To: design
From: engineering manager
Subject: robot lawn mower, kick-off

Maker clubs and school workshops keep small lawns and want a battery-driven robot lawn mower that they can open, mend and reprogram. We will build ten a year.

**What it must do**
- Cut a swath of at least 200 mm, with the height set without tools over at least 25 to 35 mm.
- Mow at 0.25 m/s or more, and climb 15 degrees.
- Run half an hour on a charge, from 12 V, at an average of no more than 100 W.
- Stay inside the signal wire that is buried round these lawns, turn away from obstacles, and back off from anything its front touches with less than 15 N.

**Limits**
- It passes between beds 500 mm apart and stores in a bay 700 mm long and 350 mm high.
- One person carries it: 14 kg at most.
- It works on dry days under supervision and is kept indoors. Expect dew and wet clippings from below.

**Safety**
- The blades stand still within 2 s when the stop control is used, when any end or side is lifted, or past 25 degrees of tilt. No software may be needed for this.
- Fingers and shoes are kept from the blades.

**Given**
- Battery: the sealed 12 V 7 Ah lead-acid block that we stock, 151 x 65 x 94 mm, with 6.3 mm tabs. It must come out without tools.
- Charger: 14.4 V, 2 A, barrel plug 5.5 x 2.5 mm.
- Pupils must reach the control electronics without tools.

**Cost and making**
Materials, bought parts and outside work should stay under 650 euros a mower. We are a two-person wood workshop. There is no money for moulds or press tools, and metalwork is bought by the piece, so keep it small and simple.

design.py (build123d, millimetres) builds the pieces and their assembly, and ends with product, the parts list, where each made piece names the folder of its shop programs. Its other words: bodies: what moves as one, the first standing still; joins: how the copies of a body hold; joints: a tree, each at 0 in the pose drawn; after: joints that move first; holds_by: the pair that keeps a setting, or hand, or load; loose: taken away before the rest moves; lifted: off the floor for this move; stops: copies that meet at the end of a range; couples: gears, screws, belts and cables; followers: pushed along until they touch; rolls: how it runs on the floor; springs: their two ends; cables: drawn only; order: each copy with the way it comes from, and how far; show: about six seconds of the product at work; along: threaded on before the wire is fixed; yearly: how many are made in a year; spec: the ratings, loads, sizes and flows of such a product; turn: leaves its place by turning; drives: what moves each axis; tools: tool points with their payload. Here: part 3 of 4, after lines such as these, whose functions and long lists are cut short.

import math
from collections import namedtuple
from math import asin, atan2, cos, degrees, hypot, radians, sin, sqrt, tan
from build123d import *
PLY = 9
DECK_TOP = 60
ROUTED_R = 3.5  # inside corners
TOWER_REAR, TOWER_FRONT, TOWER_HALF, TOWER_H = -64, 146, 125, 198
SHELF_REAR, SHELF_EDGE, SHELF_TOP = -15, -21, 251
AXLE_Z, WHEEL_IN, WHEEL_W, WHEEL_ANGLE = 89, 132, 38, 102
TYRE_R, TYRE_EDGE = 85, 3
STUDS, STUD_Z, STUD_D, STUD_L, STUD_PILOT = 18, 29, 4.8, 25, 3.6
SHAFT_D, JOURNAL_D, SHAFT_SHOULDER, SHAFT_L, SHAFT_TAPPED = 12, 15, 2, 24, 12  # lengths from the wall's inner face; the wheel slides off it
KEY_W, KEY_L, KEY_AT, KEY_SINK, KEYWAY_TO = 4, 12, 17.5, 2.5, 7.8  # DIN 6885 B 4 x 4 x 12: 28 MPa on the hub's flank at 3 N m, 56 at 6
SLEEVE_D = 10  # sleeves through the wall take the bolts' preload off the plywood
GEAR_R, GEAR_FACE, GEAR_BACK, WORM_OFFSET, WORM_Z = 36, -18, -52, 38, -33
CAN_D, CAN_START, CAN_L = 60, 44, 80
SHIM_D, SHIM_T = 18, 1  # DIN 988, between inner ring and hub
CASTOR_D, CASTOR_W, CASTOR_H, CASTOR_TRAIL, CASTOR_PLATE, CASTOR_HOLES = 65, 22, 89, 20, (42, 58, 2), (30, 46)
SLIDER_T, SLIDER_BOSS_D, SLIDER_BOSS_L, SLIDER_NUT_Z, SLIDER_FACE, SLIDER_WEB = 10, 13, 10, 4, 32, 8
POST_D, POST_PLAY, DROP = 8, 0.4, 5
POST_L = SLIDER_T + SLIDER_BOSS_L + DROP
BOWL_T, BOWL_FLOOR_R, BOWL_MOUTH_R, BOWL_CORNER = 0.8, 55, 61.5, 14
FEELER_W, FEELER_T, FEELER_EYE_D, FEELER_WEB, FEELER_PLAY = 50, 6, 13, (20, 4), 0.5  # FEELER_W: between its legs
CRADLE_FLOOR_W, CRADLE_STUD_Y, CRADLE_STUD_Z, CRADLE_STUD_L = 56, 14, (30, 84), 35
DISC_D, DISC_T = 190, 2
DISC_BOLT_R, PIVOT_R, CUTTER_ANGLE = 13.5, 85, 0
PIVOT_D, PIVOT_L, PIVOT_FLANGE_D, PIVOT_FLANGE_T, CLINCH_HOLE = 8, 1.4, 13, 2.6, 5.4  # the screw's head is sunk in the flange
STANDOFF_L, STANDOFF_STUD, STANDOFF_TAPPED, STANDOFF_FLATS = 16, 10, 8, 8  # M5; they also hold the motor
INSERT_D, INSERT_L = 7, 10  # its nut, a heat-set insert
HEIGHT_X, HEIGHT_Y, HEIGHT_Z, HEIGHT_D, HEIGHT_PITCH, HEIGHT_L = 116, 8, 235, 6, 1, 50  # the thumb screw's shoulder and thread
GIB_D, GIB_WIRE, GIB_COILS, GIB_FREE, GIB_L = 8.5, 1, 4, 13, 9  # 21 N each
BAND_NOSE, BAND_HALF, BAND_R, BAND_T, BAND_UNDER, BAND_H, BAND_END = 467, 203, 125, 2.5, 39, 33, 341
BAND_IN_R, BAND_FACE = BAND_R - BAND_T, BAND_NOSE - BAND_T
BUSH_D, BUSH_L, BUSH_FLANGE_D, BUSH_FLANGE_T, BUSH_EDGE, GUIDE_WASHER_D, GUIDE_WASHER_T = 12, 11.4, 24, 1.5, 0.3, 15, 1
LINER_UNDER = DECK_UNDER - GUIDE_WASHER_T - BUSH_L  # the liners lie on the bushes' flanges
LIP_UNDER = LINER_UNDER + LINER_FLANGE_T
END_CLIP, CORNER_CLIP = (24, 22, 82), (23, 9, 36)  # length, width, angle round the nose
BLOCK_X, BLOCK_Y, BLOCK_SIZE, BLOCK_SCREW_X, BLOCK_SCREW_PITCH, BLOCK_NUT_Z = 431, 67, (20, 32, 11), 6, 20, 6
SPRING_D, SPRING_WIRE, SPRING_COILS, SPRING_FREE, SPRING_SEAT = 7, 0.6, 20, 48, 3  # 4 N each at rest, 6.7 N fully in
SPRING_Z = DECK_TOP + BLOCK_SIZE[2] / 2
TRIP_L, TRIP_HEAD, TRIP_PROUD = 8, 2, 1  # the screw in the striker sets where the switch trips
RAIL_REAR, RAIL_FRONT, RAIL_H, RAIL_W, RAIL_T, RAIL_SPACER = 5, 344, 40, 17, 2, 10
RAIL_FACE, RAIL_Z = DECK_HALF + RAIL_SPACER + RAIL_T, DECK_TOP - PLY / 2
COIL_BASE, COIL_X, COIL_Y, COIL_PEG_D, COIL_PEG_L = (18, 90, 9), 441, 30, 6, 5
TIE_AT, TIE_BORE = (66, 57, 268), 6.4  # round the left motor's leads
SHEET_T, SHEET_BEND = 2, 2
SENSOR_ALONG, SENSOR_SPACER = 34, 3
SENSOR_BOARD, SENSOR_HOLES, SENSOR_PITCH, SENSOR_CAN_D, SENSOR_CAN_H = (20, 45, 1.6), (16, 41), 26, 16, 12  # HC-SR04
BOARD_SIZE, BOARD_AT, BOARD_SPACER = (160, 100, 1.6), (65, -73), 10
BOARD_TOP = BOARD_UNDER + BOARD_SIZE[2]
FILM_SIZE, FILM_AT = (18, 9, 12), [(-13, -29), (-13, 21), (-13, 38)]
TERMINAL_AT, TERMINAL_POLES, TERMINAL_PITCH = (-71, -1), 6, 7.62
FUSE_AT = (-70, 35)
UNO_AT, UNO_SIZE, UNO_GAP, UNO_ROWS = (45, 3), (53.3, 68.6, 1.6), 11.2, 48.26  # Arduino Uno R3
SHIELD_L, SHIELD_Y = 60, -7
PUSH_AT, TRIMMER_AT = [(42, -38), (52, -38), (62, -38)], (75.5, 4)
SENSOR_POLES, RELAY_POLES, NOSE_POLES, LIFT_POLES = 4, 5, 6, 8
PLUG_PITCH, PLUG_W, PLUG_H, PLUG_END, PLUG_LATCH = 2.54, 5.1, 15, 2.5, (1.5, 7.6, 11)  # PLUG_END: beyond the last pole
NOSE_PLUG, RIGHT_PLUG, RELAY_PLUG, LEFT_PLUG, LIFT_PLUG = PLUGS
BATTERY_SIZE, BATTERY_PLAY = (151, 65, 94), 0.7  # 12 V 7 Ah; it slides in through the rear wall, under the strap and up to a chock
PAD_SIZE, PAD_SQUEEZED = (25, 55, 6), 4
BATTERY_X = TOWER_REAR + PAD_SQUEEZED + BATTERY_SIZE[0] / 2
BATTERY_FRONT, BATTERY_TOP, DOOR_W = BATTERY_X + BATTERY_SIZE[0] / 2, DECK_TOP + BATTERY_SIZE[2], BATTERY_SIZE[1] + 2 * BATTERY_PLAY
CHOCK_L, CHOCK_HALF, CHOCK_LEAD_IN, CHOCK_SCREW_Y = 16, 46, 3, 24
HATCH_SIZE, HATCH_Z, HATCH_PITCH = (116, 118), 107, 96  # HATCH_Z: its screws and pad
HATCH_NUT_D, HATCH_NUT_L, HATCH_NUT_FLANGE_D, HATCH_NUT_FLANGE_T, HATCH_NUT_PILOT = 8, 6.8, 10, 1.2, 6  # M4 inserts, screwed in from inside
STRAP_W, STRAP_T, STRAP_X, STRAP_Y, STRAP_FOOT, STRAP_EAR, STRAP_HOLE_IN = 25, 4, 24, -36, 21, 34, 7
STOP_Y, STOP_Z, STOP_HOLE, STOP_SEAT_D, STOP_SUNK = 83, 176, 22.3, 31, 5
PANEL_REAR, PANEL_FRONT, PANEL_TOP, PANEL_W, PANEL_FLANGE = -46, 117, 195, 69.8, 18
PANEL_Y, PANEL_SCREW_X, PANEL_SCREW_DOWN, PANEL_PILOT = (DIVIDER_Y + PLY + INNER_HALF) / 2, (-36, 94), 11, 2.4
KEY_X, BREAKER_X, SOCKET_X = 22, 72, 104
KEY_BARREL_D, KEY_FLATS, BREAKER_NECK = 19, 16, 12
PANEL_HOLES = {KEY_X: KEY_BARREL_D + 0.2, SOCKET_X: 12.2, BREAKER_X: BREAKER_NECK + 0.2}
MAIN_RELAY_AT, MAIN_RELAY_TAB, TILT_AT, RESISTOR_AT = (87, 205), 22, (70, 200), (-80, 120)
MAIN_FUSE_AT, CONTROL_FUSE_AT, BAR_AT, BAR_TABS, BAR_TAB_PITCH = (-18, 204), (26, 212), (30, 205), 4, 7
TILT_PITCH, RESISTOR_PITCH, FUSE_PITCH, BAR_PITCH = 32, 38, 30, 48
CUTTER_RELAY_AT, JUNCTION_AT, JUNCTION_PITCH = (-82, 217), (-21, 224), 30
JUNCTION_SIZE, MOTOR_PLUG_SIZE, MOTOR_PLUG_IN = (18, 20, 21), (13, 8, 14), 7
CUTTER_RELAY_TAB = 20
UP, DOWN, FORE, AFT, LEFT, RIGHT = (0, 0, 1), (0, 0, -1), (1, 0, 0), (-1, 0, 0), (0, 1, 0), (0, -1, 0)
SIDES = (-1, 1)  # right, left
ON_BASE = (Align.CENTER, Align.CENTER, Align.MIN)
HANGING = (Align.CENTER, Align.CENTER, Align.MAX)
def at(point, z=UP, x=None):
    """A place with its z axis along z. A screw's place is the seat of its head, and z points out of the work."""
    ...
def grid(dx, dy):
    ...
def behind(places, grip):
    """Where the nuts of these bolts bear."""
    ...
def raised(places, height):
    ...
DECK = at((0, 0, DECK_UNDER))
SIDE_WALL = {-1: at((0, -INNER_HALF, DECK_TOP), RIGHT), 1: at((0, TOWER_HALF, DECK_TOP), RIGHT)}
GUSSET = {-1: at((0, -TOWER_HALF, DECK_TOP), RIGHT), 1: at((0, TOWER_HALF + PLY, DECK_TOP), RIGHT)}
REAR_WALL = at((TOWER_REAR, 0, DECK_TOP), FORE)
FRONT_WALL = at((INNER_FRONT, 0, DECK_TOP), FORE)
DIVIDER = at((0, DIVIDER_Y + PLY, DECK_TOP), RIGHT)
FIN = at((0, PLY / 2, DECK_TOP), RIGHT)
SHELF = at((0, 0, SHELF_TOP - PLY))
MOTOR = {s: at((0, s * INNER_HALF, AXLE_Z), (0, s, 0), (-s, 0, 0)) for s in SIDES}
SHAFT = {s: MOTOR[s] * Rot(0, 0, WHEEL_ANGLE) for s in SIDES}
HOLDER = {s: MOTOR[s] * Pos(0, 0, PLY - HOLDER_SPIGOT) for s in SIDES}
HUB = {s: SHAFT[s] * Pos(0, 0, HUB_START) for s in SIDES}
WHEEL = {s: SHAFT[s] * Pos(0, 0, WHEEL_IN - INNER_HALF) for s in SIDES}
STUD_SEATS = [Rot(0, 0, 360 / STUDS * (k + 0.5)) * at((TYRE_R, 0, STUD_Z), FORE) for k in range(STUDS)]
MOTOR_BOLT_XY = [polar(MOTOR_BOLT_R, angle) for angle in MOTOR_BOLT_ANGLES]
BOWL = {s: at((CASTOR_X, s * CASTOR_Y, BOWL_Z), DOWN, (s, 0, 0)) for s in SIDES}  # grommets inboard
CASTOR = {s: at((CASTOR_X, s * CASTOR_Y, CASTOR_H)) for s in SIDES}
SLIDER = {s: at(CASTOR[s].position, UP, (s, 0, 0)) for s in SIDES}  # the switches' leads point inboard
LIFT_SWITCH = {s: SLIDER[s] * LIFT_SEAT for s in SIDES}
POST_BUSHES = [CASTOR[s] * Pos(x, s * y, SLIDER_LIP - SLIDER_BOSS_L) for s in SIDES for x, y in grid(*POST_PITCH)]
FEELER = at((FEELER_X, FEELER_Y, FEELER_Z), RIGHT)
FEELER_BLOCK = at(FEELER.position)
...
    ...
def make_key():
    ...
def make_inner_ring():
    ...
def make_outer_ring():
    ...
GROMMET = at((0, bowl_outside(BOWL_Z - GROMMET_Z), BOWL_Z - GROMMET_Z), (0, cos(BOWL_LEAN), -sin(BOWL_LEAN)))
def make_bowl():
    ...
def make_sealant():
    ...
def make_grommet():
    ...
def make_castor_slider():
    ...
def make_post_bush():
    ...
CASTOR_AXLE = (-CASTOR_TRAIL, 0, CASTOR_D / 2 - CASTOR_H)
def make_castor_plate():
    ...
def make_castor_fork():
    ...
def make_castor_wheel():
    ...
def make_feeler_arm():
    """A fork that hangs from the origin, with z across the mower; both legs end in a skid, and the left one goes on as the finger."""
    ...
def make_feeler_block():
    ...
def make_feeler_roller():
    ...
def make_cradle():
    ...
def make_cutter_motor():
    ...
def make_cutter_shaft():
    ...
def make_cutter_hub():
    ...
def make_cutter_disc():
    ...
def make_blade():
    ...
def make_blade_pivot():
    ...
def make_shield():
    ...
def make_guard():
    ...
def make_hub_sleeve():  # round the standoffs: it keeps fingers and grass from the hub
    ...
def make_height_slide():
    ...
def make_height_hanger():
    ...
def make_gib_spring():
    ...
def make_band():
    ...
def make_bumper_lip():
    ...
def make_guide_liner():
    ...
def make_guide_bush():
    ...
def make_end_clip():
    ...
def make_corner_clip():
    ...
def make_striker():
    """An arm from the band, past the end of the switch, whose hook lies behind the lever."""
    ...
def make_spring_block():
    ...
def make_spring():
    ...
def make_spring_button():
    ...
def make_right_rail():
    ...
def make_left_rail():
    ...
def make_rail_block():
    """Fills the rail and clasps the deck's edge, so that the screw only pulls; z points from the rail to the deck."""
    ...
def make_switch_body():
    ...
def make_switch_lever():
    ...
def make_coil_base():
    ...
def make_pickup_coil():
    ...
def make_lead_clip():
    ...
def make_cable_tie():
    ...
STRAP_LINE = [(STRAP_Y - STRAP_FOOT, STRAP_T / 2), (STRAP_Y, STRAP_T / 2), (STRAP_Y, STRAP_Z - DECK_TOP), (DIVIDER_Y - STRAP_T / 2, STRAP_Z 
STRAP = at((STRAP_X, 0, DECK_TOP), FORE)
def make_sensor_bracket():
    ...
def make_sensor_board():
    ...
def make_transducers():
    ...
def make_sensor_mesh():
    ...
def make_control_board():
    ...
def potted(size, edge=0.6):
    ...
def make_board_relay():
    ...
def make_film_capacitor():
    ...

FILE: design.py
def make_terminal_block():
    """Header and screw plug; the wires enter from -x."""
    with BuildPart() as block:
        with BuildSketch(Plane.XZ):
            Polygon((2, 0), (2, 8.6), (-10, 8.6), (-10, 11), (-12, 15), (-19, 15), (-20, 8), (-20, 0), align=None)
        extrude(amount=TERMINAL_POLES * TERMINAL_PITCH / 2, both=True)
        with GridLocations(0, TERMINAL_PITCH, 1, TERMINAL_POLES):
            with Locations((-15.5, 0, 15)):
                Hole(2, 3)  # screws
            with Locations((-20, 0, 5)):
                Box(8, 4, 4, mode=Mode.SUBTRACT)
            with Locations((-4, 0, 8.6)):
                Box(9, 3, 2, mode=Mode.SUBTRACT)  # keys
    return block.part


def make_board_fuse():
    with BuildPart() as holder:
        Cylinder(6, 19, align=ON_BASE)
        Cylinder(5, 25, align=ON_BASE)
        with Locations((0, 0, 25)):
            Box(10, 1.2, 3, mode=Mode.SUBTRACT)
    return holder.part


def make_controller():
    """The controller's board, which lies face down."""
    wide, long, thick = UNO_SIZE
    with BuildPart() as board:
        with BuildSketch():
            Rectangle(wide, long - 2.6)
            with Locations((5, -long / 2 + 1.3)):
                Trapezoid(38, 2.6, 45, rotation=180, align=(Align.CENTER, Align.MIN))
            with Locations((-24, 17), (24, 19), (19, -31), (-9, -31)):
                Circle(1.6, mode=Mode.SUBTRACT)
        extrude(amount=thick)
    return board.part


def make_controller_shield():
    with BuildPart() as shield:
        with Locations((0, SHIELD_Y)):
            Box(UNO_SIZE[0], SHIELD_L, UNO_SIZE[2], align=ON_BASE)
    return shield.part


def make_controller_headers():
    """Its two header rows, with the chip and the USB socket that hang between them."""
    with BuildPart() as parts:
        with Locations([(s * UNO_ROWS / 2, SHIELD_Y) for s in SIDES]):
            Box(2.6, 48, UNO_GAP, align=ON_BASE)
        with Locations((0, SHIELD_Y, UNO_GAP)):
            Box(UNO_ROWS, 10, 1, align=HANGING)
            with Locations((10, -5)):
                Box(10, 36, 7, align=HANGING)
            with Locations((-11, 24)):
                Box(3, 40, 1, align=HANGING)
                with Locations((0, 13)):
                    Box(12, 16, 10.8, align=HANGING)
    return parts.part

def make_push_button():
    with BuildPart() as button:
        Box(6, 6, 3.5, align=ON_BASE)
        Cylinder(1.75, 5, align=ON_BASE)
    return button.part


def make_trimmer():
    with BuildPart() as trimmer:
        Box(4.8, 9.5, 10, align=ON_BASE)
        with Locations((0, -3, 10)):
            Cylinder(1.1, 1.5, align=ON_BASE)
    return trimmer.part


def make_signal_plug(poles=RELAY_POLES):
    """Shrouded header with its plug; the latch faces away from the controller."""
    with BuildPart() as plug:
        Box(PLUG_W, (poles - 1) * PLUG_PITCH + 2 * PLUG_END, PLUG_H, align=ON_BASE)
        with Locations((-PLUG_W / 2, 0, 0)):
            Box(*PLUG_LATCH, align=(Align.MAX, Align.CENTER, Align.MIN))
    return plug.part


def make_battery():
    long, wide, high = BATTERY_SIZE
    with BuildPart() as battery:
        Box(long, wide, high, align=ON_BASE)
        fillet(battery.edges().filter_by(Axis.Z), 3.5)
        with Locations([(12 - long / 2, s * 22, high) for s in SIDES]):
            Box(5, 8, 4, align=ON_BASE)
            with Locations((5, 0, 3.6)):
                Box(10, 6.3, 0.8)  # 6.3 tabs
    return battery.part


def make_battery_pad():
    with BuildPart() as pad:
        Box(*PAD_SIZE, align=ON_BASE)
    return pad.part


def make_battery_strap():
    with BuildPart() as strap:
        extrude(bent_strip(STRAP_LINE, STRAP_T), STRAP_W / 2, both=True)
        drill(bores(STRAP, [STRAP_BOLT], CLEAR[4]) + bores(STRAP, [STRAP_SCREW], WOOD_CLEAR), STRAP_T)
    return strap.part


def make_battery_chock():
    mouth = [(-CHOCK_L, DOOR_W / 2 + CHOCK_LEAD_IN), (-CHOCK_L / 2, DOOR_W / 2), (0, DOOR_W / 2)]
    with BuildPart() as chock:
        with BuildSketch() as plan:
            RectangleRounded(2 * CHOCK_L, 2 * CHOCK_HALF, ROUTED_R)
            Polygon(*[(x, -y) for x, y in mouth], *mouth[::-1], align=None, mode=Mode.SUBTRACT)
            fillet(plan.vertices().filter_by_position(Axis.X, -1, 1), ROUTED_R)
        extrude(amount=PLY)
        drill(CHOCK_BORES)
    return chock.part


def make_hatch():
    with BuildPart() as hatch:
        with BuildSketch():
            with Locations((0, DECK_TOP + 1 - HATCH_Z)):
                RectangleRounded(*HATCH_SIZE, 4, align=(Align.CENTER, Align.MIN))
        extrude(amount=SHEET_T)
        drill(bores(HATCH, HATCH_SCREWS, CLEAR[4]), SHEET_T)
    return hatch.part


PANEL_LINE = [(s * (PANEL_W - SHEET_T) / 2, z) for s, z in ((-1, -PANEL_FLANGE), (-1, -SHEET_T / 2), (1, -SHEET_T / 2), (1, -PANEL_FLANGE))]


def panel_openings():
    """The holes for the controls, about the panel's middle line."""
    with BuildSketch() as openings:
        for x, d in PANEL_HOLES.items():
            with Locations((x, 0)):
                Circle(d / 2)
        with Locations([(KEY_X + s * (KEY_FLATS / 2 + 1.1), 0) for s in SIDES]):
            Rectangle(2, KEY_BARREL_D, mode=Mode.SUBTRACT)  # flats that keep the key switch from turning
    return openings.sketch


def make_switch_panel():
    edge, openings = Plane.YZ.offset(PANEL_REAR) * bent_strip(PANEL_LINE), panel_openings()
    with BuildPart() as panel:
        extrude(edge, PANEL_FRONT - PANEL_REAR, dir=FORE)
        extrude(openings, SHEET_T, dir=DOWN, mode=Mode.SUBTRACT)
        drill(bores(PANEL, PANEL_FIXINGS[-1] + PANEL_FIXINGS[1], PANEL_PILOT, below=PLY), 2 * SHEET_T)
    return panel.part


def make_key_switch_body():
    with BuildPart() as body:
        Cylinder(KEY_BARREL_D / 2, 24, align=HANGING)  # M19
        Cylinder(7.5, 32, align=HANGING)
        Box(KEY_FLATS, KEY_BARREL_D, 32, align=HANGING, mode=Mode.INTERSECT)
        Cone(11.5, 9.5, 4, align=ON_BASE)  # bezel
        with Locations((0, 0, 4)):
            Hole(6.65, 14)
        with Locations([(0, s * 4, -32) for s in SIDES]):
            Box(2.8, 0.5, 6, align=HANGING)  # 2.8 tabs
    return body.part


def make_key_switch_lock():
    with BuildPart() as lock:
        with Locations((0, 0, -9.8)):
            Cylinder(6.5, 14.3, align=ON_BASE)
            Box(2, 7, 22, align=ON_BASE)
        with BuildSketch(Plane.YZ):
            with Locations((0, 20)):
                RectangleRounded(22, 18, 6)
            with Locations((0, 24)):
                Circle(2.5, mode=Mode.SUBTRACT)
        extrude(amount=1, both=True)
    return lock.part


def make_breaker():
    with BuildPart() as breaker:
        with Locations((0, 0, -SHEET_T)):
            Box(16, 22, 26, align=HANGING)
            Cylinder(BREAKER_NECK / 2, 9, align=ON_BASE)  # M12
            Cylinder(3.5, 14, align=ON_BASE)  # reset button
        with Locations([(s * 4, -15, -23) for s in SIDES]):
            Box(0.8, 9, 6.3)  # 6.3 tabs
    return breaker.part


def lugged(size, holes, d=WOOD_CLEAR, lug_w=10):
    """A case that lies on z = 0, with a lug out to each of these screw holes."""
    with BuildPart() as case:
        add(potted(size, 1.2))
        with BuildSketch():
            for x, y in holes:
                with Locations((x / 2, y / 2)):
                    SlotCenterToCenter(hypot(x, y), lug_w, rotation=degrees(atan2(y, x)))
            with Locations(holes):
                Circle(d / 2, mode=Mode.SUBTRACT)
        extrude(amount=LUG_T)
    return case.part


def make_main_relay():
    with BuildPart() as relay:
        add(lugged((28, 28, 26), [(0, MAIN_RELAY_TAB)], CLEAR[4], 12))
        with Locations([(x, y, 26) for x, y in grid(17, 17)]):
            Box(0.8, 6.3, 10, align=ON_BASE)  # 6.3 tabs
    return relay.part


def make_cutter_relay():
    return lugged((28, 26, 24), [(0, -CUTTER_RELAY_TAB)])


def make_relay_cap():
    with BuildPart() as cap:
        Cylinder(7, 8, align=ON_BASE)
        fillet(cap.edges().group_by(Axis.Z)[-1], 2)
    return cap.part


def make_junction_block():
    with BuildPart() as block:
        add(lugged(JUNCTION_SIZE, [(0, s * JUNCTION_PITCH / 2) for s in SIDES], lug_w=8))
        with Locations((0, 0, JUNCTION_SIZE[2])):
            Box(*MOTOR_PLUG_SIZE[:2], MOTOR_PLUG_IN, align=HANGING, mode=Mode.SUBTRACT)
        with Locations([at((-9, y, z + 10), AFT) for y, z in grid(9, 7)]):
            Hole(2, 2)  # screws
    return block.part


def make_motor_plug():
    return potted(MOTOR_PLUG_SIZE, 1)


def make_tilt_switch():
    return lugged((22, 16, 12), [(s * TILT_PITCH / 2, 0) for s in SIDES], lug_w=8)


def make_fuse_holder():
    with BuildPart() as holder:
        add(lugged((20, 14, 14), [(s * FUSE_PITCH / 2, 0) for s in SIDES], lug_w=8))
        with Locations((0, 0, 14)):
            Box(11, 4, 4, align=ON_BASE)  # back of the blade fuse
    return holder.part


def make_minus_bar():
    with BuildPart() as bar:
        add(lugged((38, 10, 9), [(s * BAR_PITCH / 2, 0) for s in SIDES], lug_w=8))
        with Locations((0, 0, 9)):
            with GridLocations(BAR_TAB_PITCH, 0, BAR_TABS, 1):
                Box(0.8, 6.3, 8, align=ON_BASE)  # 6.3 tabs
    return bar.part


def make_brake_resistor():
    return lugged((28, 15, 14), [(s * RESISTOR_PITCH / 2, 0) for s in SIDES], lug_w=8)


# ---------------------------------------------------------------- stop button and charge socket

EMERGENCY_STOP_D = 22  # threaded body in the hole
EMERGENCY_STOP_COLLAR = 29.5  # collar diameter
EMERGENCY_STOP_COLLAR_H = 11  # collar height
EMERGENCY_STOP_HEAD = 40  # mushroom head diameter
EMERGENCY_STOP_HEAD_H = 19  # head height
EMERGENCY_STOP_RISE = 39  # head's top above the panel, without a key
EMERGENCY_STOP_TRAVEL = 5  # travel to the latch
EMERGENCY_STOP_KEY_D = 0  # lock barrel in the head, 0 for twist release
EMERGENCY_STOP_PANEL = 2  # panel thickness that it is drawn for
EMERGENCY_STOP_MAX_PANEL = 5  # thickest panel
EMERGENCY_STOP_NUT = 29  # fixing ring diameter
EMERGENCY_STOP_NUT_H = 6  # fixing ring height
EMERGENCY_STOP_DEEP = 47  # depth behind the panel's front, without solder tabs
EMERGENCY_STOP_BLOCK_W = 10  # width of one contact block
EMERGENCY_STOP_BLOCK_L = 38  # length of the contact blocks
EMERGENCY_STOP_BLOCKS = 1  # contact blocks side by side
EMERGENCY_STOP_SCREW = 5.5  # head of a terminal screw, turned from behind (0: solder tabs)
EMERGENCY_STOP_TERM_W = 0  # solder tab's width (0: screw terminals)
EMERGENCY_STOP_TERM_T = 0  # solder tab's thickness
EMERGENCY_STOP_TERM_L = 0  # solder tab's length


def make_emergency_stop_body():
    with BuildPart() as body:
        Cylinder(EMERGENCY_STOP_COLLAR / 2, EMERGENCY_STOP_COLLAR_H, align=(Align.CENTER, Align.CENTER, Align.MIN))
        fillet(body.edges().group_by(Axis.Z)[-1], 1.2)
        Cylinder(EMERGENCY_STOP_D / 2, EMERGENCY_STOP_MAX_PANEL + EMERGENCY_STOP_NUT_H + 2, rotation=(180, 0, 0), align=(Align.CENTER, Align.CENTER, Align.MIN))
        with Locations((0, 0, EMERGENCY_STOP_COLLAR_H)):
            Cylinder(0.41 * EMERGENCY_STOP_D + 0.15, 2 * EMERGENCY_STOP_TRAVEL + 2, mode=Mode.SUBTRACT)  # the head's stem slides here
    return body.part


def make_emergency_stop_head():
    with BuildPart() as head:
        with Locations((0, 0, EMERGENCY_STOP_RISE - EMERGENCY_STOP_HEAD_H / 2)):
            Cylinder(EMERGENCY_STOP_HEAD / 2, EMERGENCY_STOP_HEAD_H)
        fillet(head.edges().group_by(Axis.Z)[-1], 0.5 * EMERGENCY_STOP_HEAD_H)
        fillet(head.edges().group_by(Axis.Z)[0], 1.5)
        with Locations((0, 0, EMERGENCY_STOP_COLLAR_H - 0.8)):
            Cylinder(0.41 * EMERGENCY_STOP_D, EMERGENCY_STOP_RISE - EMERGENCY_STOP_COLLAR_H - 2, align=(Align.CENTER, Align.CENTER, Align.MIN))
        if EMERGENCY_STOP_KEY_D:
            with Locations((0, 0, EMERGENCY_STOP_RISE - 1)):
                Cylinder(EMERGENCY_STOP_KEY_D / 2, 5, align=(Align.CENTER, Align.CENTER, Align.MIN))
            with Locations((0, 0, EMERGENCY_STOP_RISE + 4)):
                Box(2, 0.55 * EMERGENCY_STOP_KEY_D, 6, mode=Mode.SUBTRACT)  # keyway
        else:
            with BuildSketch(Plane.XY.offset(EMERGENCY_STOP_RISE)):  # arrows that show the way to turn
                for a in (0, 120, 240):
                    SlotArc(CenterArc((0, 0), 0.19 * EMERGENCY_STOP_HEAD, a, 60), 0.035 * EMERGENCY_STOP_HEAD)
                    with Locations(Location((0.19 * EMERGENCY_STOP_HEAD * math.cos(math.radians(a)), 0.19 * EMERGENCY_STOP_HEAD * math.sin(math.radians(a)), 0), (0, 0, a + 30))):
                        RegularPolygon(0.07 * EMERGENCY_STOP_HEAD, 3)
            extrude(amount=-0.7, mode=Mode.SUBTRACT)
    return head.part


def make_emergency_stop_nut():
    with BuildPart() as nut:
        with Locations((0, 0, -EMERGENCY_STOP_PANEL - EMERGENCY_STOP_NUT_H / 2)):
            Cylinder(EMERGENCY_STOP_NUT / 2, EMERGENCY_STOP_NUT_H)
            with PolarLocations(EMERGENCY_STOP_NUT / 2, 12):
                Cylinder(0.05 * EMERGENCY_STOP_NUT, EMERGENCY_STOP_NUT_H, mode=Mode.SUBTRACT)
            Cylinder(EMERGENCY_STOP_D / 2, EMERGENCY_STOP_NUT_H, mode=Mode.SUBTRACT)
    return nut.part


def make_emergency_stop_contacts():
    top = -EMERGENCY_STOP_MAX_PANEL - EMERGENCY_STOP_NUT_H - 2
    with BuildPart() as contacts:
        with Locations((0, 0, top - 3)):
            Box(EMERGENCY_STOP_COLLAR, EMERGENCY_STOP_COLLAR, 6)  # coupling on the body's end
        fillet(contacts.edges().filter_by(Axis.Z), 2)
        with Locations((0, 0, (top - 6 - EMERGENCY_STOP_DEEP) / 2)):
            with GridLocations(EMERGENCY_STOP_BLOCK_W, 0, EMERGENCY_STOP_BLOCKS, 1):
                Box(EMERGENCY_STOP_BLOCK_W - 0.3, EMERGENCY_STOP_BLOCK_L, EMERGENCY_STOP_DEEP + top - 6)
        if EMERGENCY_STOP_SCREW:
            with GridLocations(EMERGENCY_STOP_BLOCK_W, EMERGENCY_STOP_BLOCK_L, EMERGENCY_STOP_BLOCKS, 2):
                with Locations((0, 0, 8 - EMERGENCY_STOP_DEEP)):
                    Box(4.5, 12, 4.5, mode=Mode.SUBTRACT)  # the wire goes in at the block's end
            with GridLocations(EMERGENCY_STOP_BLOCK_W, EMERGENCY_STOP_BLOCK_L - 10, EMERGENCY_STOP_BLOCKS, 2):
                with Locations((0, 0, -EMERGENCY_STOP_DEEP)):
                    Cylinder(EMERGENCY_STOP_SCREW / 2 + 0.5, 6, mode=Mode.SUBTRACT)
                with Locations((0, 0, 2.2 - EMERGENCY_STOP_DEEP)):
                    Cylinder(EMERGENCY_STOP_SCREW / 2, 2.4)  # terminal screw, sunk
                with Locations((0, 0, 1 - EMERGENCY_STOP_DEEP)):
                    Box(EMERGENCY_STOP_SCREW, 1, 1.6, mode=Mode.SUBTRACT)
        else:
            with Locations((0, 0, -EMERGENCY_STOP_DEEP - EMERGENCY_STOP_TERM_L / 2)):
                with GridLocations(EMERGENCY_STOP_BLOCK_W, EMERGENCY_STOP_BLOCK_L - 1.6 * EMERGENCY_STOP_TERM_W, EMERGENCY_STOP_BLOCKS, 2):
                    Box(EMERGENCY_STOP_TERM_W, EMERGENCY_STOP_TERM_T, EMERGENCY_STOP_TERM_L)
    return contacts.part


DC_PANEL_SOCKET_PIN = 2.45  # centre pin
DC_PANEL_SOCKET_MOUTH = 6.3  # opening for the plug
DC_PANEL_SOCKET_FLANGE = 13.8  # flange diameter
DC_PANEL_SOCKET_FLANGE_H = 2  # flange height
DC_PANEL_SOCKET_NECK = 12  # major diameter of the neck's thread
DC_PANEL_SOCKET_FLATS = 11  # across the neck's two flats
DC_PANEL_SOCKET_LEN = 14  # neck length behind the panel's front
DC_PANEL_SOCKET_DEEP = 10  # depth that the plug enters
DC_PANEL_SOCKET_PANEL = 2  # panel thickness as drawn
DC_PANEL_SOCKET_NUT = 14  # nut, across flats
DC_PANEL_SOCKET_NUT_H = 4.3  # nut height
DC_PANEL_SOCKET_TAGS = [[0, 0], [0, -4], [0, 4]]  # solder tags, as [x, y]: centre pin, sleeve, switch
DC_PANEL_SOCKET_TAG = [2.2, 0.4, 4.5]  # tag: width, thickness, length


def make_dc_panel_socket_body():
    with BuildPart() as body:
        Cylinder(DC_PANEL_SOCKET_NECK / 2, DC_PANEL_SOCKET_LEN, align=(Align.CENTER, Align.CENTER, Align.MAX))
        Box(DC_PANEL_SOCKET_NECK, DC_PANEL_SOCKET_FLATS, 2 * DC_PANEL_SOCKET_LEN, mode=Mode.INTERSECT)  # two flats keep it from turning
        Cylinder(DC_PANEL_SOCKET_FLANGE / 2, DC_PANEL_SOCKET_FLANGE_H, align=(Align.CENTER, Align.CENTER, Align.MIN))
        chamfer(body.edges().group_by(Axis.Z)[-1], 0.5)
        with Locations((0, 0, DC_PANEL_SOCKET_FLANGE_H)):
            Cylinder(DC_PANEL_SOCKET_MOUTH / 2, DC_PANEL_SOCKET_DEEP, align=(Align.CENTER, Align.CENTER, Align.MAX), mode=Mode.SUBTRACT)
    return body.part


def make_dc_panel_socket_metal():
    wide, thick, long = DC_PANEL_SOCKET_TAG
    with BuildPart() as metal:
        with Locations((0, 0, DC_PANEL_SOCKET_FLANGE_H - DC_PANEL_SOCKET_DEEP)):
            Cylinder(DC_PANEL_SOCKET_PIN / 2, DC_PANEL_SOCKET_DEEP - 1, align=(Align.CENTER, Align.CENTER, Align.MIN))
        fillet(metal.edges().group_by(Axis.Z)[-1], 0.3 * DC_PANEL_SOCKET_PIN)
        for x, y in DC_PANEL_SOCKET_TAGS:
            with Locations((x, y, -DC_PANEL_SOCKET_LEN - long / 2)):
                Box(wide, thick, long)
            with Locations(Location((x, y, -DC_PANEL_SOCKET_LEN - 0.65 * long), (90, 0, 0))):
                Cylinder(0.28 * wide, 2, mode=Mode.SUBTRACT)  # wire eye
    return metal.part


def make_dc_panel_socket_nut():
    with BuildPart() as nut:
        with BuildSketch(Plane.XY.offset(-DC_PANEL_SOCKET_PANEL)):
            RegularPolygon(DC_PANEL_SOCKET_NUT / 2, 6, major_radius=False, rotation=30)
            Circle(DC_PANEL_SOCKET_NECK / 2 + 0.02, mode=Mode.SUBTRACT)
        extrude(amount=-DC_PANEL_SOCKET_NUT_H)
    return nut.part


def make_socket_cap():
    with BuildPart() as cap:
        Cylinder(DC_PANEL_SOCKET_FLANGE / 2 + 1, 3, align=ON_BASE)
        fillet(cap.edges().group_by(Axis.Z)[-1], 1.5)
        Cylinder(DC_PANEL_SOCKET_MOUTH / 2, 5, align=HANGING)
        Cylinder(DC_PANEL_SOCKET_PIN / 2 + 0.3, 5, align=HANGING, mode=Mode.SUBTRACT)
    return cap.part


# ---------------------------------------------------------------- standard parts

def ring(bore, outside, height):
    """Washers, spacers and bearing rings."""
    with BuildPart() as sleeve:
        Cylinder(outside / 2, height, align=ON_BASE)
        Hole(bore / 2)
    return sleeve.part


def nut(d, flats, height, collar=0):
    with BuildPart() as hexagon:
        with BuildSketch():
            RegularPolygon(flats / 2, 6, major_radius=False)
        extrude(amount=height)
        if collar:
            with Locations((0, 0, height)):
                Cone(0.47 * flats, 0.4 * flats, collar, align=ON_BASE)
        Hole(d / 2)
    return hexagon.part


def screw(d, length, head, socket=0, cross=0, point=0):
    """A screw whose shank hangs from z = 0; head is its half section from the shank round to the top."""
    with BuildPart() as fastener:
        tip = [(0, -length), (0.1 * d, -length), (d / 2, point - length)] if point else [(0, -length), (0.38 * d, -length), (d / 2, 0.12 * d - length)]
        top = head[-1][1]
        revolve(half_section([*tip, *head, (0, top)]), Axis.Z)
        if socket or cross:
            with BuildSketch(Plane.XY.offset(top)):
                if socket:
                    RegularPolygon(socket / 2, 6, major_radius=False)
                else:
                    Rectangle(cross, cross / 4)
                    Rectangle(cross / 4, cross)
            extrude(amount=-0.35 * d, mode=Mode.SUBTRACT)
    return fastener.part


def pan_head(d, across, high):
    return [(d / 2, 0), (across / 2, 0), (across / 2, 0.55 * high), (0.31 * across, high)]


def wood_screw(length):
    return screw(3, length, [(1.5, -1.5), (WOOD_SINK / 2, 0)], cross=3, point=3.6)


def tapping_screw(length):
    return screw(2.9, length, pan_head(2.9, 5.5, 2.4), cross=3, point=2.3)


def pan_screw(d, length):
    return screw(d, length, pan_head(d, *{2: (4, 1.6), 3: (5.6, 2.4), 5: (9.5, 3.7)}[d]), cross=d)


def button_screw(d, length):
    across, high, key = {3: (5.7, 1.65, 2), 4: (7.6, 2.2, 2.5), 5: (9.5, 2.75, 3), 6: (10.5, 3.3, 4)}[d]
    return screw(d, length, [(d / 2, 0), (across / 2, 0), (across / 2, 0.15 * high), (0.42 * across, 0.55 * high), (0.25 * across, high)], key)


def cap_screw(d, length):
    across = 1.5 * d + 1
    return screw(d, length, [(d / 2, 0), (across / 2, 0), (across / 2, 0.9 * d), (0.45 * across, d)], d - 1)


def sunk_screw(d, length):
    return screw(d, length, [(d / 2, (d - SINK[d]) / 2), (SINK[d] / 2, 0)], 0.5 * d + 0.5)


def thumb_screw(d, length):
    """DIN 464: a collar under a knurled head."""
    return screw(d, length, [(d / 2, 0), (d, 0), (d, 1.6 * d), (2 * d, 1.6 * d), (2 * d, 2.4 * d), (1.9 * d, 2.5 * d)])


def make_hatch_nut():
    with BuildPart() as insert:
        Cylinder(HATCH_NUT_FLANGE_D / 2, HATCH_NUT_FLANGE_T, align=ON_BASE)
        Cylinder(HATCH_NUT_D / 2, HATCH_NUT_L, align=HANGING)
        chamfer(insert.edges().group_by(Axis.Z)[0], 1)
        Hole(4 / 2)
    return insert.part


def make_insert():
    with BuildPart() as insert:
        Cylinder(INSERT_D / 2, INSERT_L, align=HANGING)
        Hole(HEIGHT_D / 2)
    return insert.part


def make_standoff():
    with BuildPart() as standoff:
        with BuildSketch():
            RegularPolygon(STANDOFF_FLATS / 2, 6, major_radius=False, rotation=30)
        extrude(amount=STANDOFF_L)
        Cylinder(5 / 2, STANDOFF_STUD, align=HANGING)
        chamfer(standoff.edges().group_by(Axis.Z)[0], 0.6)
        with Locations((0, 0, STANDOFF_L)):
            Hole(5 / 2, STANDOFF_TAPPED)
    return standoff.part


def make_clinch_nut():
    with BuildPart() as clinch:
        Cylinder(7.9 / 2, 2, align=ON_BASE)
        Cylinder(CLINCH_HOLE / 2, 0.9, align=HANGING)
        Hole(4 / 2)
    return clinch.part


def make_tyre_stud():
    return screw(STUD_D, STUD_L, [(STUD_D / 2, 0), (6, 0), (6, 1), (4.4, 1.4), (4, 3), (2.4, AXLE_Z - TYRE_R)], cross=4, point=3.8)


def make_set_screw():
    return screw(4, SET_SCREW_L, [(2, 0)], 2)


def make_trip_screw():
    with BuildPart() as fastener:
        with BuildSketch():
            RegularPolygon(5.5 / 2, 6, major_radius=False)
        extrude(amount=TRIP_HEAD)
        Cylinder(3 / 2, TRIP_L, align=HANGING)
        chamfer(fastener.edges().group_by(Axis.Z)[0], 0.4)
    return fastener.part


def make_clinch_stud():
    with BuildPart() as stud:
        Cylinder(2.5, CRADLE_STUD_L, align=ON_BASE)
        chamfer(stud.edges().group_by(Axis.Z)[-1], 0.6)
    return stud.part


def make_board_pin():
    return screw(1.8, PIN_L, [(0.9, -0.3), (0.6, 0)], point=2)


if __name__ == "__main__":
    tyre, wheel_centre, wheel_hub, bearing_holder, tyre_stud = make_tyre(), make_wheel_centre(), make_wheel_hub(), make_bearing_holder(), make_tyre_stud()
    motor_can, output_shaft, key, inner_ring, outer_ring = make_motor_can(), make_output_shaft(), make_key(), make_inner_ring(), make_outer_ring()
    bowl, sealant, castor_plate, castor_fork, castor_wheel = make_bowl(), make_sealant(), make_castor_plate(), make_castor_fork(), make_castor_wheel()
    blade, blade_pivot, clinch_stud, set_screw = make_blade(), make_blade_pivot(), make_clinch_stud(), make_set_screw()
    guide_bush, end_clip, corner_clip, striker = make_guide_bush(), make_end_clip(), make_corner_clip(), make_striker()
    spring_block, spring, spring_button, switch_body, switch_lever = make_spring_block(), make_spring(), make_spring_button(), make_switch_body(), make_switch_lever()
    sensor_bracket, sensor_board, transducers, sensor_mesh = make_sensor_bracket(), make_sensor_board(), make_transducers(), make_sensor_mesh()
    board_relay, film_capacitor, push_button, sensor_plug, board_pin = make_board_relay(), make_film_capacitor(), make_push_button(), make_signal_plug(SENSOR_POLES), make_board_pin()
    hub_cap, rail_block, trip_screw = make_hub_cap(), make_rail_block(), make_trip_screw()
    slider, grommet, gib_spring, clinch_nut, hatch_nut, fuse_holder = make_castor_slider(), make_grommet(), make_gib_spring(), make_clinch_nut(), make_hatch_nut(), make_fuse_holder()
    guide_liner, standoff, feeler_sleeve, post_bush = make_guide_liner(), make_standoff(), ring(5.3, POST_D, FEELER_W), make_post_bush()
    wood_16, wood_25, hatch_screw = wood_screw(16), wood_screw(25), thumb_screw(4, 12)
    tapping_6, tapping_8, tapping_9, tapping_13, tapping_16, tapping_25 = [tapping_screw(length) for length in (6.5, 8, 9.5, 13, 16, 25)]
    m2_8, m3_6, m3_10, m3_14 = pan_screw(2, 8), pan_screw(3, 6), button_screw(3, STEADY_L), pan_screw(3, 14)
    m3_16_sunk, m3_20_sunk, m4_8_sunk, m4_25_sunk, m5_30_sunk = sunk_screw(3, 16), sunk_screw(3, 20), sunk_screw(4, 8), sunk_screw(4, 25), sunk_screw(5, 30)
    m4_8, m4_10, m5_8, m5_20, m6_25 = button_screw(4, 8), button_screw(4, 10), button_screw(5, 8), button_screw(5, 20), button_screw(6, 25)
    m4_30, m5_70, m5_35, m5_55 = cap_screw(4, 30), cap_screw(5, 70), pan_screw(5, 35), pan_screw(5, 55)
    m3_nut, m4_nut, m3_lock_nut, m4_lock_nut, m5_lock_nut = nut(3, 5.5, 2.4), nut(4, 7, 3.2), nut(3, 5.5, 2.4, 1.6), nut(4, 7, 3.2, 1.8), nut(5, 8, 4.7, 1.5)
    m3_washer, m4_washer, m5_washer, guide_washer = ring(3.2, 7, 0.5), ring(4.3, 9, 0.8), ring(5.3, 10, WASHER_T[5]), ring(5.3, GUIDE_WASHER_D, GUIDE_WASHER_T)
    sensor_spacer, board_spacer, post = ring(2.2, 4, SENSOR_SPACER), nut(3, 5.5, BOARD_SPACER), ring(5.3, POST_D, POST_L)
    sleeve, shim, post_seats = ring(6.4, SLEEVE_D, PLY), ring(SHAFT_D + 0.1, SHIM_D, SHIM_T), POST_BOLTS[-1] + POST_BOLTS[1]

    assembly = Compound(children=[
        DECK * make_deck(),  # Deck-1
        SIDE_WALL[-1] * make_right_wall(),  # Right wall-1
        SIDE_WALL[1] * make_left_wall(),  # Left wall-1
        REAR_WALL * make_rear_wall(),  # Rear wall-1
        FRONT_WALL * make_front_wall(),  # Front wall-1
        DIVIDER * make_divider(),  # Divider-1
        GUSSET[-1] * make_right_gusset(),  # Right gusset-1
        GUSSET[1] * make_left_gusset(),  # Left gusset-1
        FIN * make_fin(),  # Fin-1
        SHELF * make_shelf(),  # Shelf-1
        *[place * wood_25 for place in DECK_SCREWS],  # Deck screw
        *[place * wood_25 for place in WALL_SCREWS],  # Wall screw
        *[place * wood_25 for place in FIN_SCREWS + FLOOR_SCREWS["fin"]],  # Fin screw
        *[place * wood_25 for place in SHELF_SIDE_SCREWS + SHELF_END_SCREWS],  # Shelf screw
        *[place * wood_25 for s in SIDES for place in GUSSET_SCREWS[s]],  # Gusset screw
        *[GUSSET_BOLTS[s] * m4_25_sunk for s in SIDES],  # Gusset bolt
        *[place * m4_washer for place in behind(GUSSET_BOLTS.values(), 2 * PLY)],  # Gusset washer
        *[place * m4_lock_nut for place in behind(GUSSET_BOLTS.values(), 2 * PLY + 0.8)],  # Gusset nut

        MOTOR[-1] * make_right_gearbox(),  # Right gearbox-1
        MOTOR[1] * make_left_gearbox(),  # Left gearbox-1
        MOTOR[-1] * at((CAN_START, WORM_OFFSET, WORM_Z), FORE) * motor_can,  # Right motor-1
        MOTOR[1] * at((-CAN_START, WORM_OFFSET, WORM_Z), AFT) * motor_can,  # Left motor-1
        SHAFT[-1] * output_shaft,  # Right shaft-1
        SHAFT[1] * output_shaft,  # Left shaft-1
        *[HOLDER[s] * bearing_holder for s in SIDES],  # Bearing holder
        *[MOTOR[s] * Pos(0, 0, SHAFT_SHOULDER) * outer_ring for s in SIDES],  # Bearing outer ring
        *[MOTOR[s] * Pos(0, 0, SHAFT_SHOULDER) * inner_ring for s in SIDES],  # Bearing inner ring
        *[MOTOR[s] * Pos(x, y) * sleeve for s in SIDES for x, y in MOTOR_BOLT_XY],  # Motor sleeve
        *[place * m6_25 for s in SIDES for place in MOTOR_BOLTS[s]],  # Motor bolt
        *[SHAFT[s] * at((SHAFT_D / 2 - KEY_SINK, 0, KEY_AT), FORE, UP) * key for s in SIDES],  # Key
        *[HUB[s] * Pos(0, 0, -SHIM_T) * shim for s in SIDES],  # Hub shim
        *[HUB[s] * wheel_hub for s in SIDES],  # Wheel hub
        *[place * hub_cap for place in behind(HUB_SCREWS.values(), 0)],  # Hub cap
        *[HUB_SCREWS[s] * m4_30 for s in SIDES],  # Hub screw
        *[WHEEL[s] * wheel_centre for s in SIDES],  # Wheel centre
        *[WHEEL[s] * tyre for s in SIDES],  # Tyre
        *[WHEEL[s] * seat * tyre_stud for s in SIDES for seat in STUD_SEATS],  # Stud
        *[place * m5_20 for s in SIDES for place in WHEEL_BOLTS[s]],  # Wheel bolt

        *[BOWL[s] * bowl for s in SIDES],  # Bowl
        *[BOWL[s] * sealant for s in SIDES],  # Sealant
        *[place * tapping_6 for place in BOWL_SCREWS],  # Bowl screw
        *[CASTOR[s] * castor_plate for s in SIDES],  # Castor plate
        *[CASTOR[s] * castor_fork for s in SIDES],  # Castor fork

        *[CASTOR[s] * at(CASTOR_AXLE, LEFT) * castor_wheel for s in SIDES],  # Castor wheel
        *[SLIDER[s] * slider for s in SIDES],  # Castor slider
        *[place * post_bush for place in POST_BUSHES],  # Post bush
        *[place * m4_10 for place in CASTOR_SCREWS],  # Castor screw
        *[place * m4_nut for place in behind(CASTOR_SCREWS, CASTOR_PLATE[2] + SLIDER_NUT_Z)],  # Castor nut
        *[place * post for place in behind(post_seats, WASHER_T[5])],  # Post
        *[place * m5_washer for place in behind(post_seats, 0)],  # Post washer
        *[place * m5_35 for s in SIDES for place in POST_BOLTS[s][:3]],  # Post bolt
        *[POST_BOLTS[s][3] * m5_55 for s in SIDES],  # Long post bolt
        *[place * m5_lock_nut for place in behind(post_seats, POST_GRIP)],  # Post nut
        *[LIFT_SWITCH[s] * switch_body for s in SIDES],  # Lift switch
        *[LIFT_SWITCH[s] * HELD * switch_lever for s in SIDES],  # Lift lever
        *[place * tapping_16 for s in SIDES for place in LIFT_SCREWS[s]],  # Lift switch screw
        *[BOWL[s] * GROMMET * Pos(0, 0, -BOWL_T / 2) * grommet for s in SIDES],  # Grommet

        FEELER_BLOCK * make_feeler_block(),  # Feeler block-1
        *[place * tapping_9 for place in FEELER_FIXINGS],  # Feeler screw
        FEELER * make_feeler_arm(),  # Feeler arm-1
        ROLLER * make_feeler_roller(),  # Feeler roller-1
        *[place * feeler_sleeve for place in behind(FEELER_BOLTS, FEELER_T)],  # Feeler sleeve
        *[place * m5_70 for place in FEELER_BOLTS],  # Feeler bolt
        *[place * m5_lock_nut for place in behind(FEELER_BOLTS, FEELER_W + 2 * FEELER_T)],  # Feeler nut
        FEELER_SWITCH * switch_body,  # Feeler switch-1
        FEELER_SWITCH * switch_lever,  # Feeler lever-1
        *[place * tapping_16 for place in FEELER_SWITCH_SCREWS],  # Feeler switch screw

        CRADLE * make_cradle(),  # Cradle-1
        *[place * clinch_stud for place in CRADLE_STUDS],  # Cradle stud
        SLIDE * make_height_slide(),  # Height slide-1
        HEIGHT_NUT * make_insert(),  # Height nut-1
        *[place * gib_spring for place in GIB_SEATS],  # Gib spring
        *[place * m5_washer for place in raised(GIB_SEATS, GIB_L)],  # Cradle washer
        *[place * m5_lock_nut for place in raised(GIB_SEATS, GIB_L + WASHER_T[5])],  # Cradle nut
        HANGER * make_height_hanger(),  # Height hanger-1
        *[place * tapping_13 for place in HANGER_FIXINGS],  # Hanger screw
        HEIGHT_SCREW * thumb_screw(HEIGHT_D, HEIGHT_L),  # Height screw-1
        COLLAR * ring(6.4, 12, WASHER_T[6]),  # Collar washer-1
        COLLAR * Pos(0, 0, WASHER_T[6]) * nut(HEIGHT_D, 10, 5.2, 1.8),  # Collar nut-1
        CUTTER_MOTOR * make_cutter_motor(),  # Cutter motor-1
        CUTTER_MOTOR * Rot(0, 0, CUTTER_ANGLE) * make_cutter_shaft(),  # Cutter shaft-1
        *[place * standoff for place in STANDOFFS],  # Standoff
        *[place * m3_10 for place in STEADY_SCREWS],  # Steady screw
        *[place * m3_nut for place in STEADY_NUTS],  # Steady nut
        CARRIER * make_cutter_hub(),  # Cutter hub-1
        *[place * set_screw for place in SET_SCREWS],  # Set screw
        DISC * make_cutter_disc(),  # Cutter disc-1
        *[place * m4_8 for place in DISC_SCREWS],  # Disc screw
        *[place * blade for place in raised(PIVOTS, -PIVOT_L)],  # Blade
        *[place * blade_pivot for place in raised(PIVOTS, -PIVOT_L - PIVOT_FLANGE_T)],  # Blade pivot
        *[place * m4_8_sunk for place in PIVOT_SCREWS],  # Pivot screw
        *[place * clinch_nut for place in raised(PIVOTS, DISC_T)],  # Pivot nut
        SHIELD * make_shield(),  # Shield-1
        *[place * m5_8 for place in SHIELD_SCREWS],  # Shield screw
        SHIELD * Pos(0, 0, SHEET_T) * make_hub_sleeve(),  # Hub sleeve-1
        GUARD * make_guard(),  # Guard-1
        *[place * tapping_9 for place in GUARD_SCREWS],  # Guard screw

        Pos(BAND_NOSE, 0, LIP_UNDER) * make_bumper_lip(),  # Bumper lip-1
        *[Pos(x, y, LINER_UNDER) * guide_liner for x, y in GUIDE_SLOTS],  # Guide liner
        Pos(BAND_NOSE, 0, BAND_UNDER) * make_band(),  # Band-1
        *[place * end_clip for place in clip_places(END_CLIP)],  # End clip
        *[place * corner_clip for place in clip_places(CORNER_CLIP)],  # Corner clip
        *[STRIKER[s] * striker for s in SIDES],  # Striker
        *[place * trip_screw for place in TRIP_SCREWS],  # Trip screw
        *[at((BAND_FACE, s * BLOCK_Y, SPRING_Z), AFT) * spring_button for s in SIDES],  # Spring button
        *[BLOCK[s] * spring_block for s in SIDES],  # Spring block
        *[place * m3_20_sunk for place in BLOCK_BOLTS],  # Block bolt
        *[place * m3_lock_nut for place in behind(BLOCK_BOLTS, PLY + BLOCK_NUT_Z)],  # Block nut
        *[at((BLOCK_X + SPRING_SEAT, s * BLOCK_Y, SPRING_Z), FORE) * spring for s in SIDES],  # Spring
        *[place * guide_bush for place in BUSHES],  # Guide bush
        *[place * guide_washer for place in raised(BUSHES, BUSH_FLANGE_T + BUSH_L)],  # Guide washer
        *[place * m5_30_sunk for place in GUIDE_BOLTS],  # Guide bolt
        *[place * m5_lock_nut for place in behind(BUSHES, 0)],  # Guide nut
        *[SWITCH[s] * switch_body for s in SIDES],  # Bumper switch
        *[SWITCH[s] * HELD * switch_lever for s in SIDES],  # Switch lever
        *[place * tapping_16 for place in SWITCH_SCREWS],  # Switch screw
        Pos(COIL_X, 0, DECK_TOP) * make_coil_base(),  # Coil base-1
        COIL_SCREW * wood_16,  # Coil screw-1
        Pos(COIL_X, COIL_Y, DECK_TOP + COIL_BASE[2]) * make_pickup_coil(),  # Pickup coil-1
        LEAD_CLIP * make_lead_clip(),  # Lead clip-1
        LEAD_CLIP_SCREW * tapping_8,  # Lead clip screw-1
        Pos(RAIL_REAR, -RAIL_FACE, RAIL_Z) * make_right_rail(),  # Right rail-1
        Pos(RAIL_REAR, RAIL_FACE, RAIL_Z) * make_left_rail(),  # Left rail-1
        *[place * rail_block for place in behind(RAIL_SCREWS, RAIL_T)],  # Rail block
        *[place * tapping_25 for place in RAIL_SCREWS],  # Rail screw

        *[BRACKET[s] * sensor_bracket for s in SIDES],  # Sensor bracket
        *[place * m3_16_sunk for s in SIDES for place in BRACKET_BOLTS[s]],  # Bracket bolt
        *[place * m3_lock_nut for s in SIDES for place in behind(BRACKET_BOLTS[s], PLY + SHEET_T)],  # Bracket nut
        *[SENSOR[s] * sensor_board for s in SIDES],  # Sensor board
        *[SENSOR[s] * Pos(0, 0, SENSOR_BOARD[2]) * transducers for s in SIDES],  # Transducers
        *[SENSOR[s] * Pos(0, k * SENSOR_PITCH / 2, SENSOR_BOARD[2] + SENSOR_CAN_H - 2) * sensor_mesh for s in SIDES for k in SIDES],  # Sensor mesh
        *[place * sensor_spacer for place in behind(SENSOR_SCREWS, SENSOR_BOARD[2])],  # Sensor spacer
        *[place * m2_8 for place in SENSOR_SCREWS],  # Sensor screw

        BOARD * make_control_board(),  # Control board-1
        *[ON_BOARD * Pos(x, y) * board_relay for x, y in RELAY_AT],  # Board relay
        *[ON_BOARD * Pos(x, y) * film_capacitor for x, y in FILM_AT],  # Film capacitor
        ON_BOARD * Pos(*TERMINAL_AT) * make_terminal_block(),  # Terminal block-1
        ON_BOARD * Pos(*FUSE_AT) * make_board_fuse(),  # Board fuse-1
        ON_BOARD * Pos(*UNO_AT) * make_controller_shield(),  # Controller shield-1
        ON_BOARD * Pos(*UNO_AT, UNO_SIZE[2]) * make_controller_headers(),  # Controller headers-1
        ON_BOARD * Pos(*UNO_AT, UNO_SIZE[2] + UNO_GAP) * make_controller(),  # Controller-1
        *[ON_BOARD * Pos(x, y) * push_button for x, y in PUSH_AT],  # Push button
        ON_BOARD * Pos(*TRIMMER_AT) * make_trimmer(),  # Trimmer-1
        *[ON_BOARD * Pos(*plug.centre) * sensor_plug for plug in (RIGHT_PLUG, LEFT_PLUG)],  # Sensor plug
        ON_BOARD * Pos(*RELAY_PLUG.centre) * make_signal_plug(RELAY_POLES),  # Signal plug-1
        ON_BOARD * Pos(*NOSE_PLUG.centre) * make_signal_plug(NOSE_POLES),  # Nose plug-1
        ON_BOARD * Pos(*LIFT_PLUG.centre) * make_signal_plug(LIFT_POLES),  # Lift plug-1
        *[place * board_spacer for place in behind(BOARD_SCREWS, BOARD_SIZE[2])],  # Board spacer
        *[place * m3_6 for place in BOARD_SCREWS],  # Board screw
        *[place * m3_washer for place in behind(BOARD_SCREWS, BOARD_TOP - SHELF_TOP + PLY)],  # Board washer
        *[place * m3_14 for place in behind(BOARD_SCREWS, BOARD_TOP - SHELF_TOP + PLY + 0.5)],  # Spacer screw
        *[place * board_pin for place in BOARD_NAILS],  # Board pin
        at(TIE_AT, FORE, UP) * make_cable_tie(),  # Cable tie-1

        Pos(BATTERY_X, 0, DECK_TOP) * make_battery(),  # Battery-1
        CHOCK * make_battery_chock(),  # Battery chock-1
        *[place * wood_16 for place in CHOCK_SCREWS],  # Chock screw
        STRAP * make_battery_strap(),  # Battery strap-1
        STRAP_SCREW * tapping_13,  # Strap screw-1
        STRAP_BOLT * button_screw(4, 20),  # Strap bolt-1
        behind([STRAP_BOLT], STRAP_T + PLY)[0] * m4_washer,  # Strap washer-1
        behind([STRAP_BOLT], STRAP_T + PLY + 0.8)[0] * m4_lock_nut,  # Strap nut-1
        HATCH * make_hatch(),  # Hatch-1
        behind([HATCH], 0)[0] * make_battery_pad(),  # Battery pad-1
        *[place * hatch_screw for place in HATCH_SCREWS],  # Hatch screw
        *[place * hatch_nut for place in behind(HATCH_SCREWS, SHEET_T + PLY)],  # Hatch nut
        PANEL * make_switch_panel(),  # Switch panel-1
        *[place * tapping_16 for s in SIDES for place in PANEL_FIXINGS[s]],  # Panel screw
        STOP * make_emergency_stop_body(),  # Stop body-1
        STOP * make_emergency_stop_head(),  # Stop head-1
        STOP * Pos(0, 0, EMERGENCY_STOP_PANEL + STOP_SUNK - PLY) * make_emergency_stop_nut(),  # Stop nut-1
        STOP * make_emergency_stop_contacts(),  # Stop contacts-1
        ON_PANEL[KEY_X] * make_key_switch_body(),  # Key switch body-1
        ON_PANEL[KEY_X] * make_key_switch_lock(),  # Key switch lock-1
        behind([ON_PANEL[KEY_X]], SHEET_T)[0] * nut(KEY_BARREL_D, 22, 3),  # Key switch nut-1
        ON_PANEL[SOCKET_X] * make_dc_panel_socket_body(),  # Charge socket-1
        ON_PANEL[SOCKET_X] * make_dc_panel_socket_metal(),  # Charge socket tags-1
        ON_PANEL[SOCKET_X] * make_dc_panel_socket_nut(),  # Charge socket nut-1
        ON_PANEL[SOCKET_X] * Pos(0, 0, DC_PANEL_SOCKET_FLANGE_H) * make_socket_cap(),  # Socket cap-1
        ON_PANEL[BREAKER_X] * make_breaker(),  # Cutter breaker-1
        ON_PANEL[BREAKER_X] * nut(BREAKER_NECK, 14, 2.5),  # Breaker nut-1
        MAIN_RELAY * make_main_relay(),  # Main relay-1
        RELAY_BOLT * sunk_screw(4, 20),  # Relay bolt-1
        behind([RELAY_BOLT], PLY + LUG_T)[0] * m4_lock_nut,  # Relay nut-1
        MINUS_BAR * make_minus_bar(),  # Minus bar-1
        *[place * tapping_8 for place in BAR_SCREWS],  # Bar screw
        TILT_SWITCH * make_tilt_switch(),  # Tilt switch-1
        MAIN_FUSE * fuse_holder,  # Main fuse-1
        CONTROL_FUSE * fuse_holder,  # Control fuse-1
        *[place * tapping_8 for place in DIVIDER_LUG_SCREWS],  # Divider lug screw
        at((TOWER_FRONT, *CUTTER_RELAY_AT), FORE) * make_cutter_relay(),  # Cutter relay-1
        at((TOWER_FRONT + 14, CUTTER_RELAY_AT[0], CUTTER_RELAY_AT[1] + 13)) * make_relay_cap(),  # Relay cap-1
        at((TOWER_FRONT, *JUNCTION_AT), FORE) * make_junction_block(),  # Junction block-1
        at((TOWER_FRONT + JUNCTION_SIZE[2] - MOTOR_PLUG_IN, *JUNCTION_AT), FORE) * make_motor_plug(),  # Motor plug-1
        at((TOWER_FRONT, *RESISTOR_AT), FORE) * make_brake_resistor(),  # Brake resistor-1
        *[place * tapping_8 for place in LUG_SCREWS],  # Lug screw
    ])


def copies(name, first, last=None):
    """Name-first to Name-last; with one number, Name-1 to Name-first."""
    return [f"{name}-{k}" for k in (range(first, last + 1) if last else range(1, first + 1))]


def way_of(place):
    return [round(v, 4) for v in Plane(place).z_dir]


def put(names, way, travel):
    return {"put": [names] if isinstance(names, str) else names, "from": list(way), "travel": travel}


def driven(name, places, travel, first=1):
    """Steps for fasteners that come along their own axes, those of one direction together."""
    steps = {}
    for k, place in enumerate(places, first):
        steps.setdefault(tuple(way_of(place)), []).append(f"{name}-{k}")
    return [put(names, way, travel) for way, names in steps.items()]


def made(material, finish, **more):
    return {"material": material, "finish": finish, **more}


def bought(name, finish=None, material=None, grams=None, threads=None):
    return {key: value for key, value in {"bought": name, "finish": finish, "material": material, "grams": grams, "threads": threads}.items() if value}


def thread(male, d, pitch, start, end):
    return {"male": male, "d": d, "pitch": pitch, "from": list(start), "to": list(end)}


def tapped(d, pitch, points, z0, z1):
    return [thread(False, d, pitch, (x, y, z0), (x, y, z1)) for x, y in points]


GREEN, WHITE, BLACK, STAINLESS, ALUMINIUM = "#2b5233 paint", "#f4f4f6 plastic", "black plastic", "stainless steel", "aluminium"
HAND = {-1: "Right", 1: "Left"}
GEARMOTOR = {s: f"wiper-type worm gear motor, {HAND[s].lower()} hand, 12 V 40 rpm 60:1, 3 N m 3 A, keyed shaft 12 x 22 tapped M4" for s in SIDES}
WHEEL_UNIT = "lawn mower wheel 170 x 38, moulded PP centre, semi-pneumatic rubber tyre, bore 20"
BEARING_UNIT = "sealed ball bearing 6001-2RS, 12 x 28 x 8"
CUTTER_UNIT = "brushed DC motor 63 x 107, 12 V 77 W 2400 rpm 8.6 A, two ball bearings, shaft 8 with two flats"
CASTOR_UNIT = "swivel castor, top plate 58 x 42, 65 x 22 rubber, 40 kg"
SWITCH_UNIT = "sealed lever microswitch V3, IP67, changeover, lever 26 mm, 5 A, moulded three-core lead"
SENSOR_UNIT = "ultrasonic range sensor HC-SR04, 5 V 15 mA"
UNO_UNIT = "controller module Arduino Uno R3, 7 to 12 V, on a shield with long pins"
STOP_UNIT = "emergency stop button 22 mm, 40 mm head, twist release, 1 NC"
KEY_UNIT = "barrel key switch M19, off-on, 4 A, tabs 2.8"
SOCKET_UNIT = "DC barrel socket, panel 5.5 x 2.5, M12, 24 V 5 A, with break contact"
BREAKER_UNIT = "thermal circuit breaker 10 A, push to reset, neck M12, tabs 6.3"
RELAY_UNIT = "changeover power relay, coil 12 V, 40 A, 100 A inrush"
JUNCTION_UNIT = "screw junction block 4 poles 50 A with keyed motor plug"
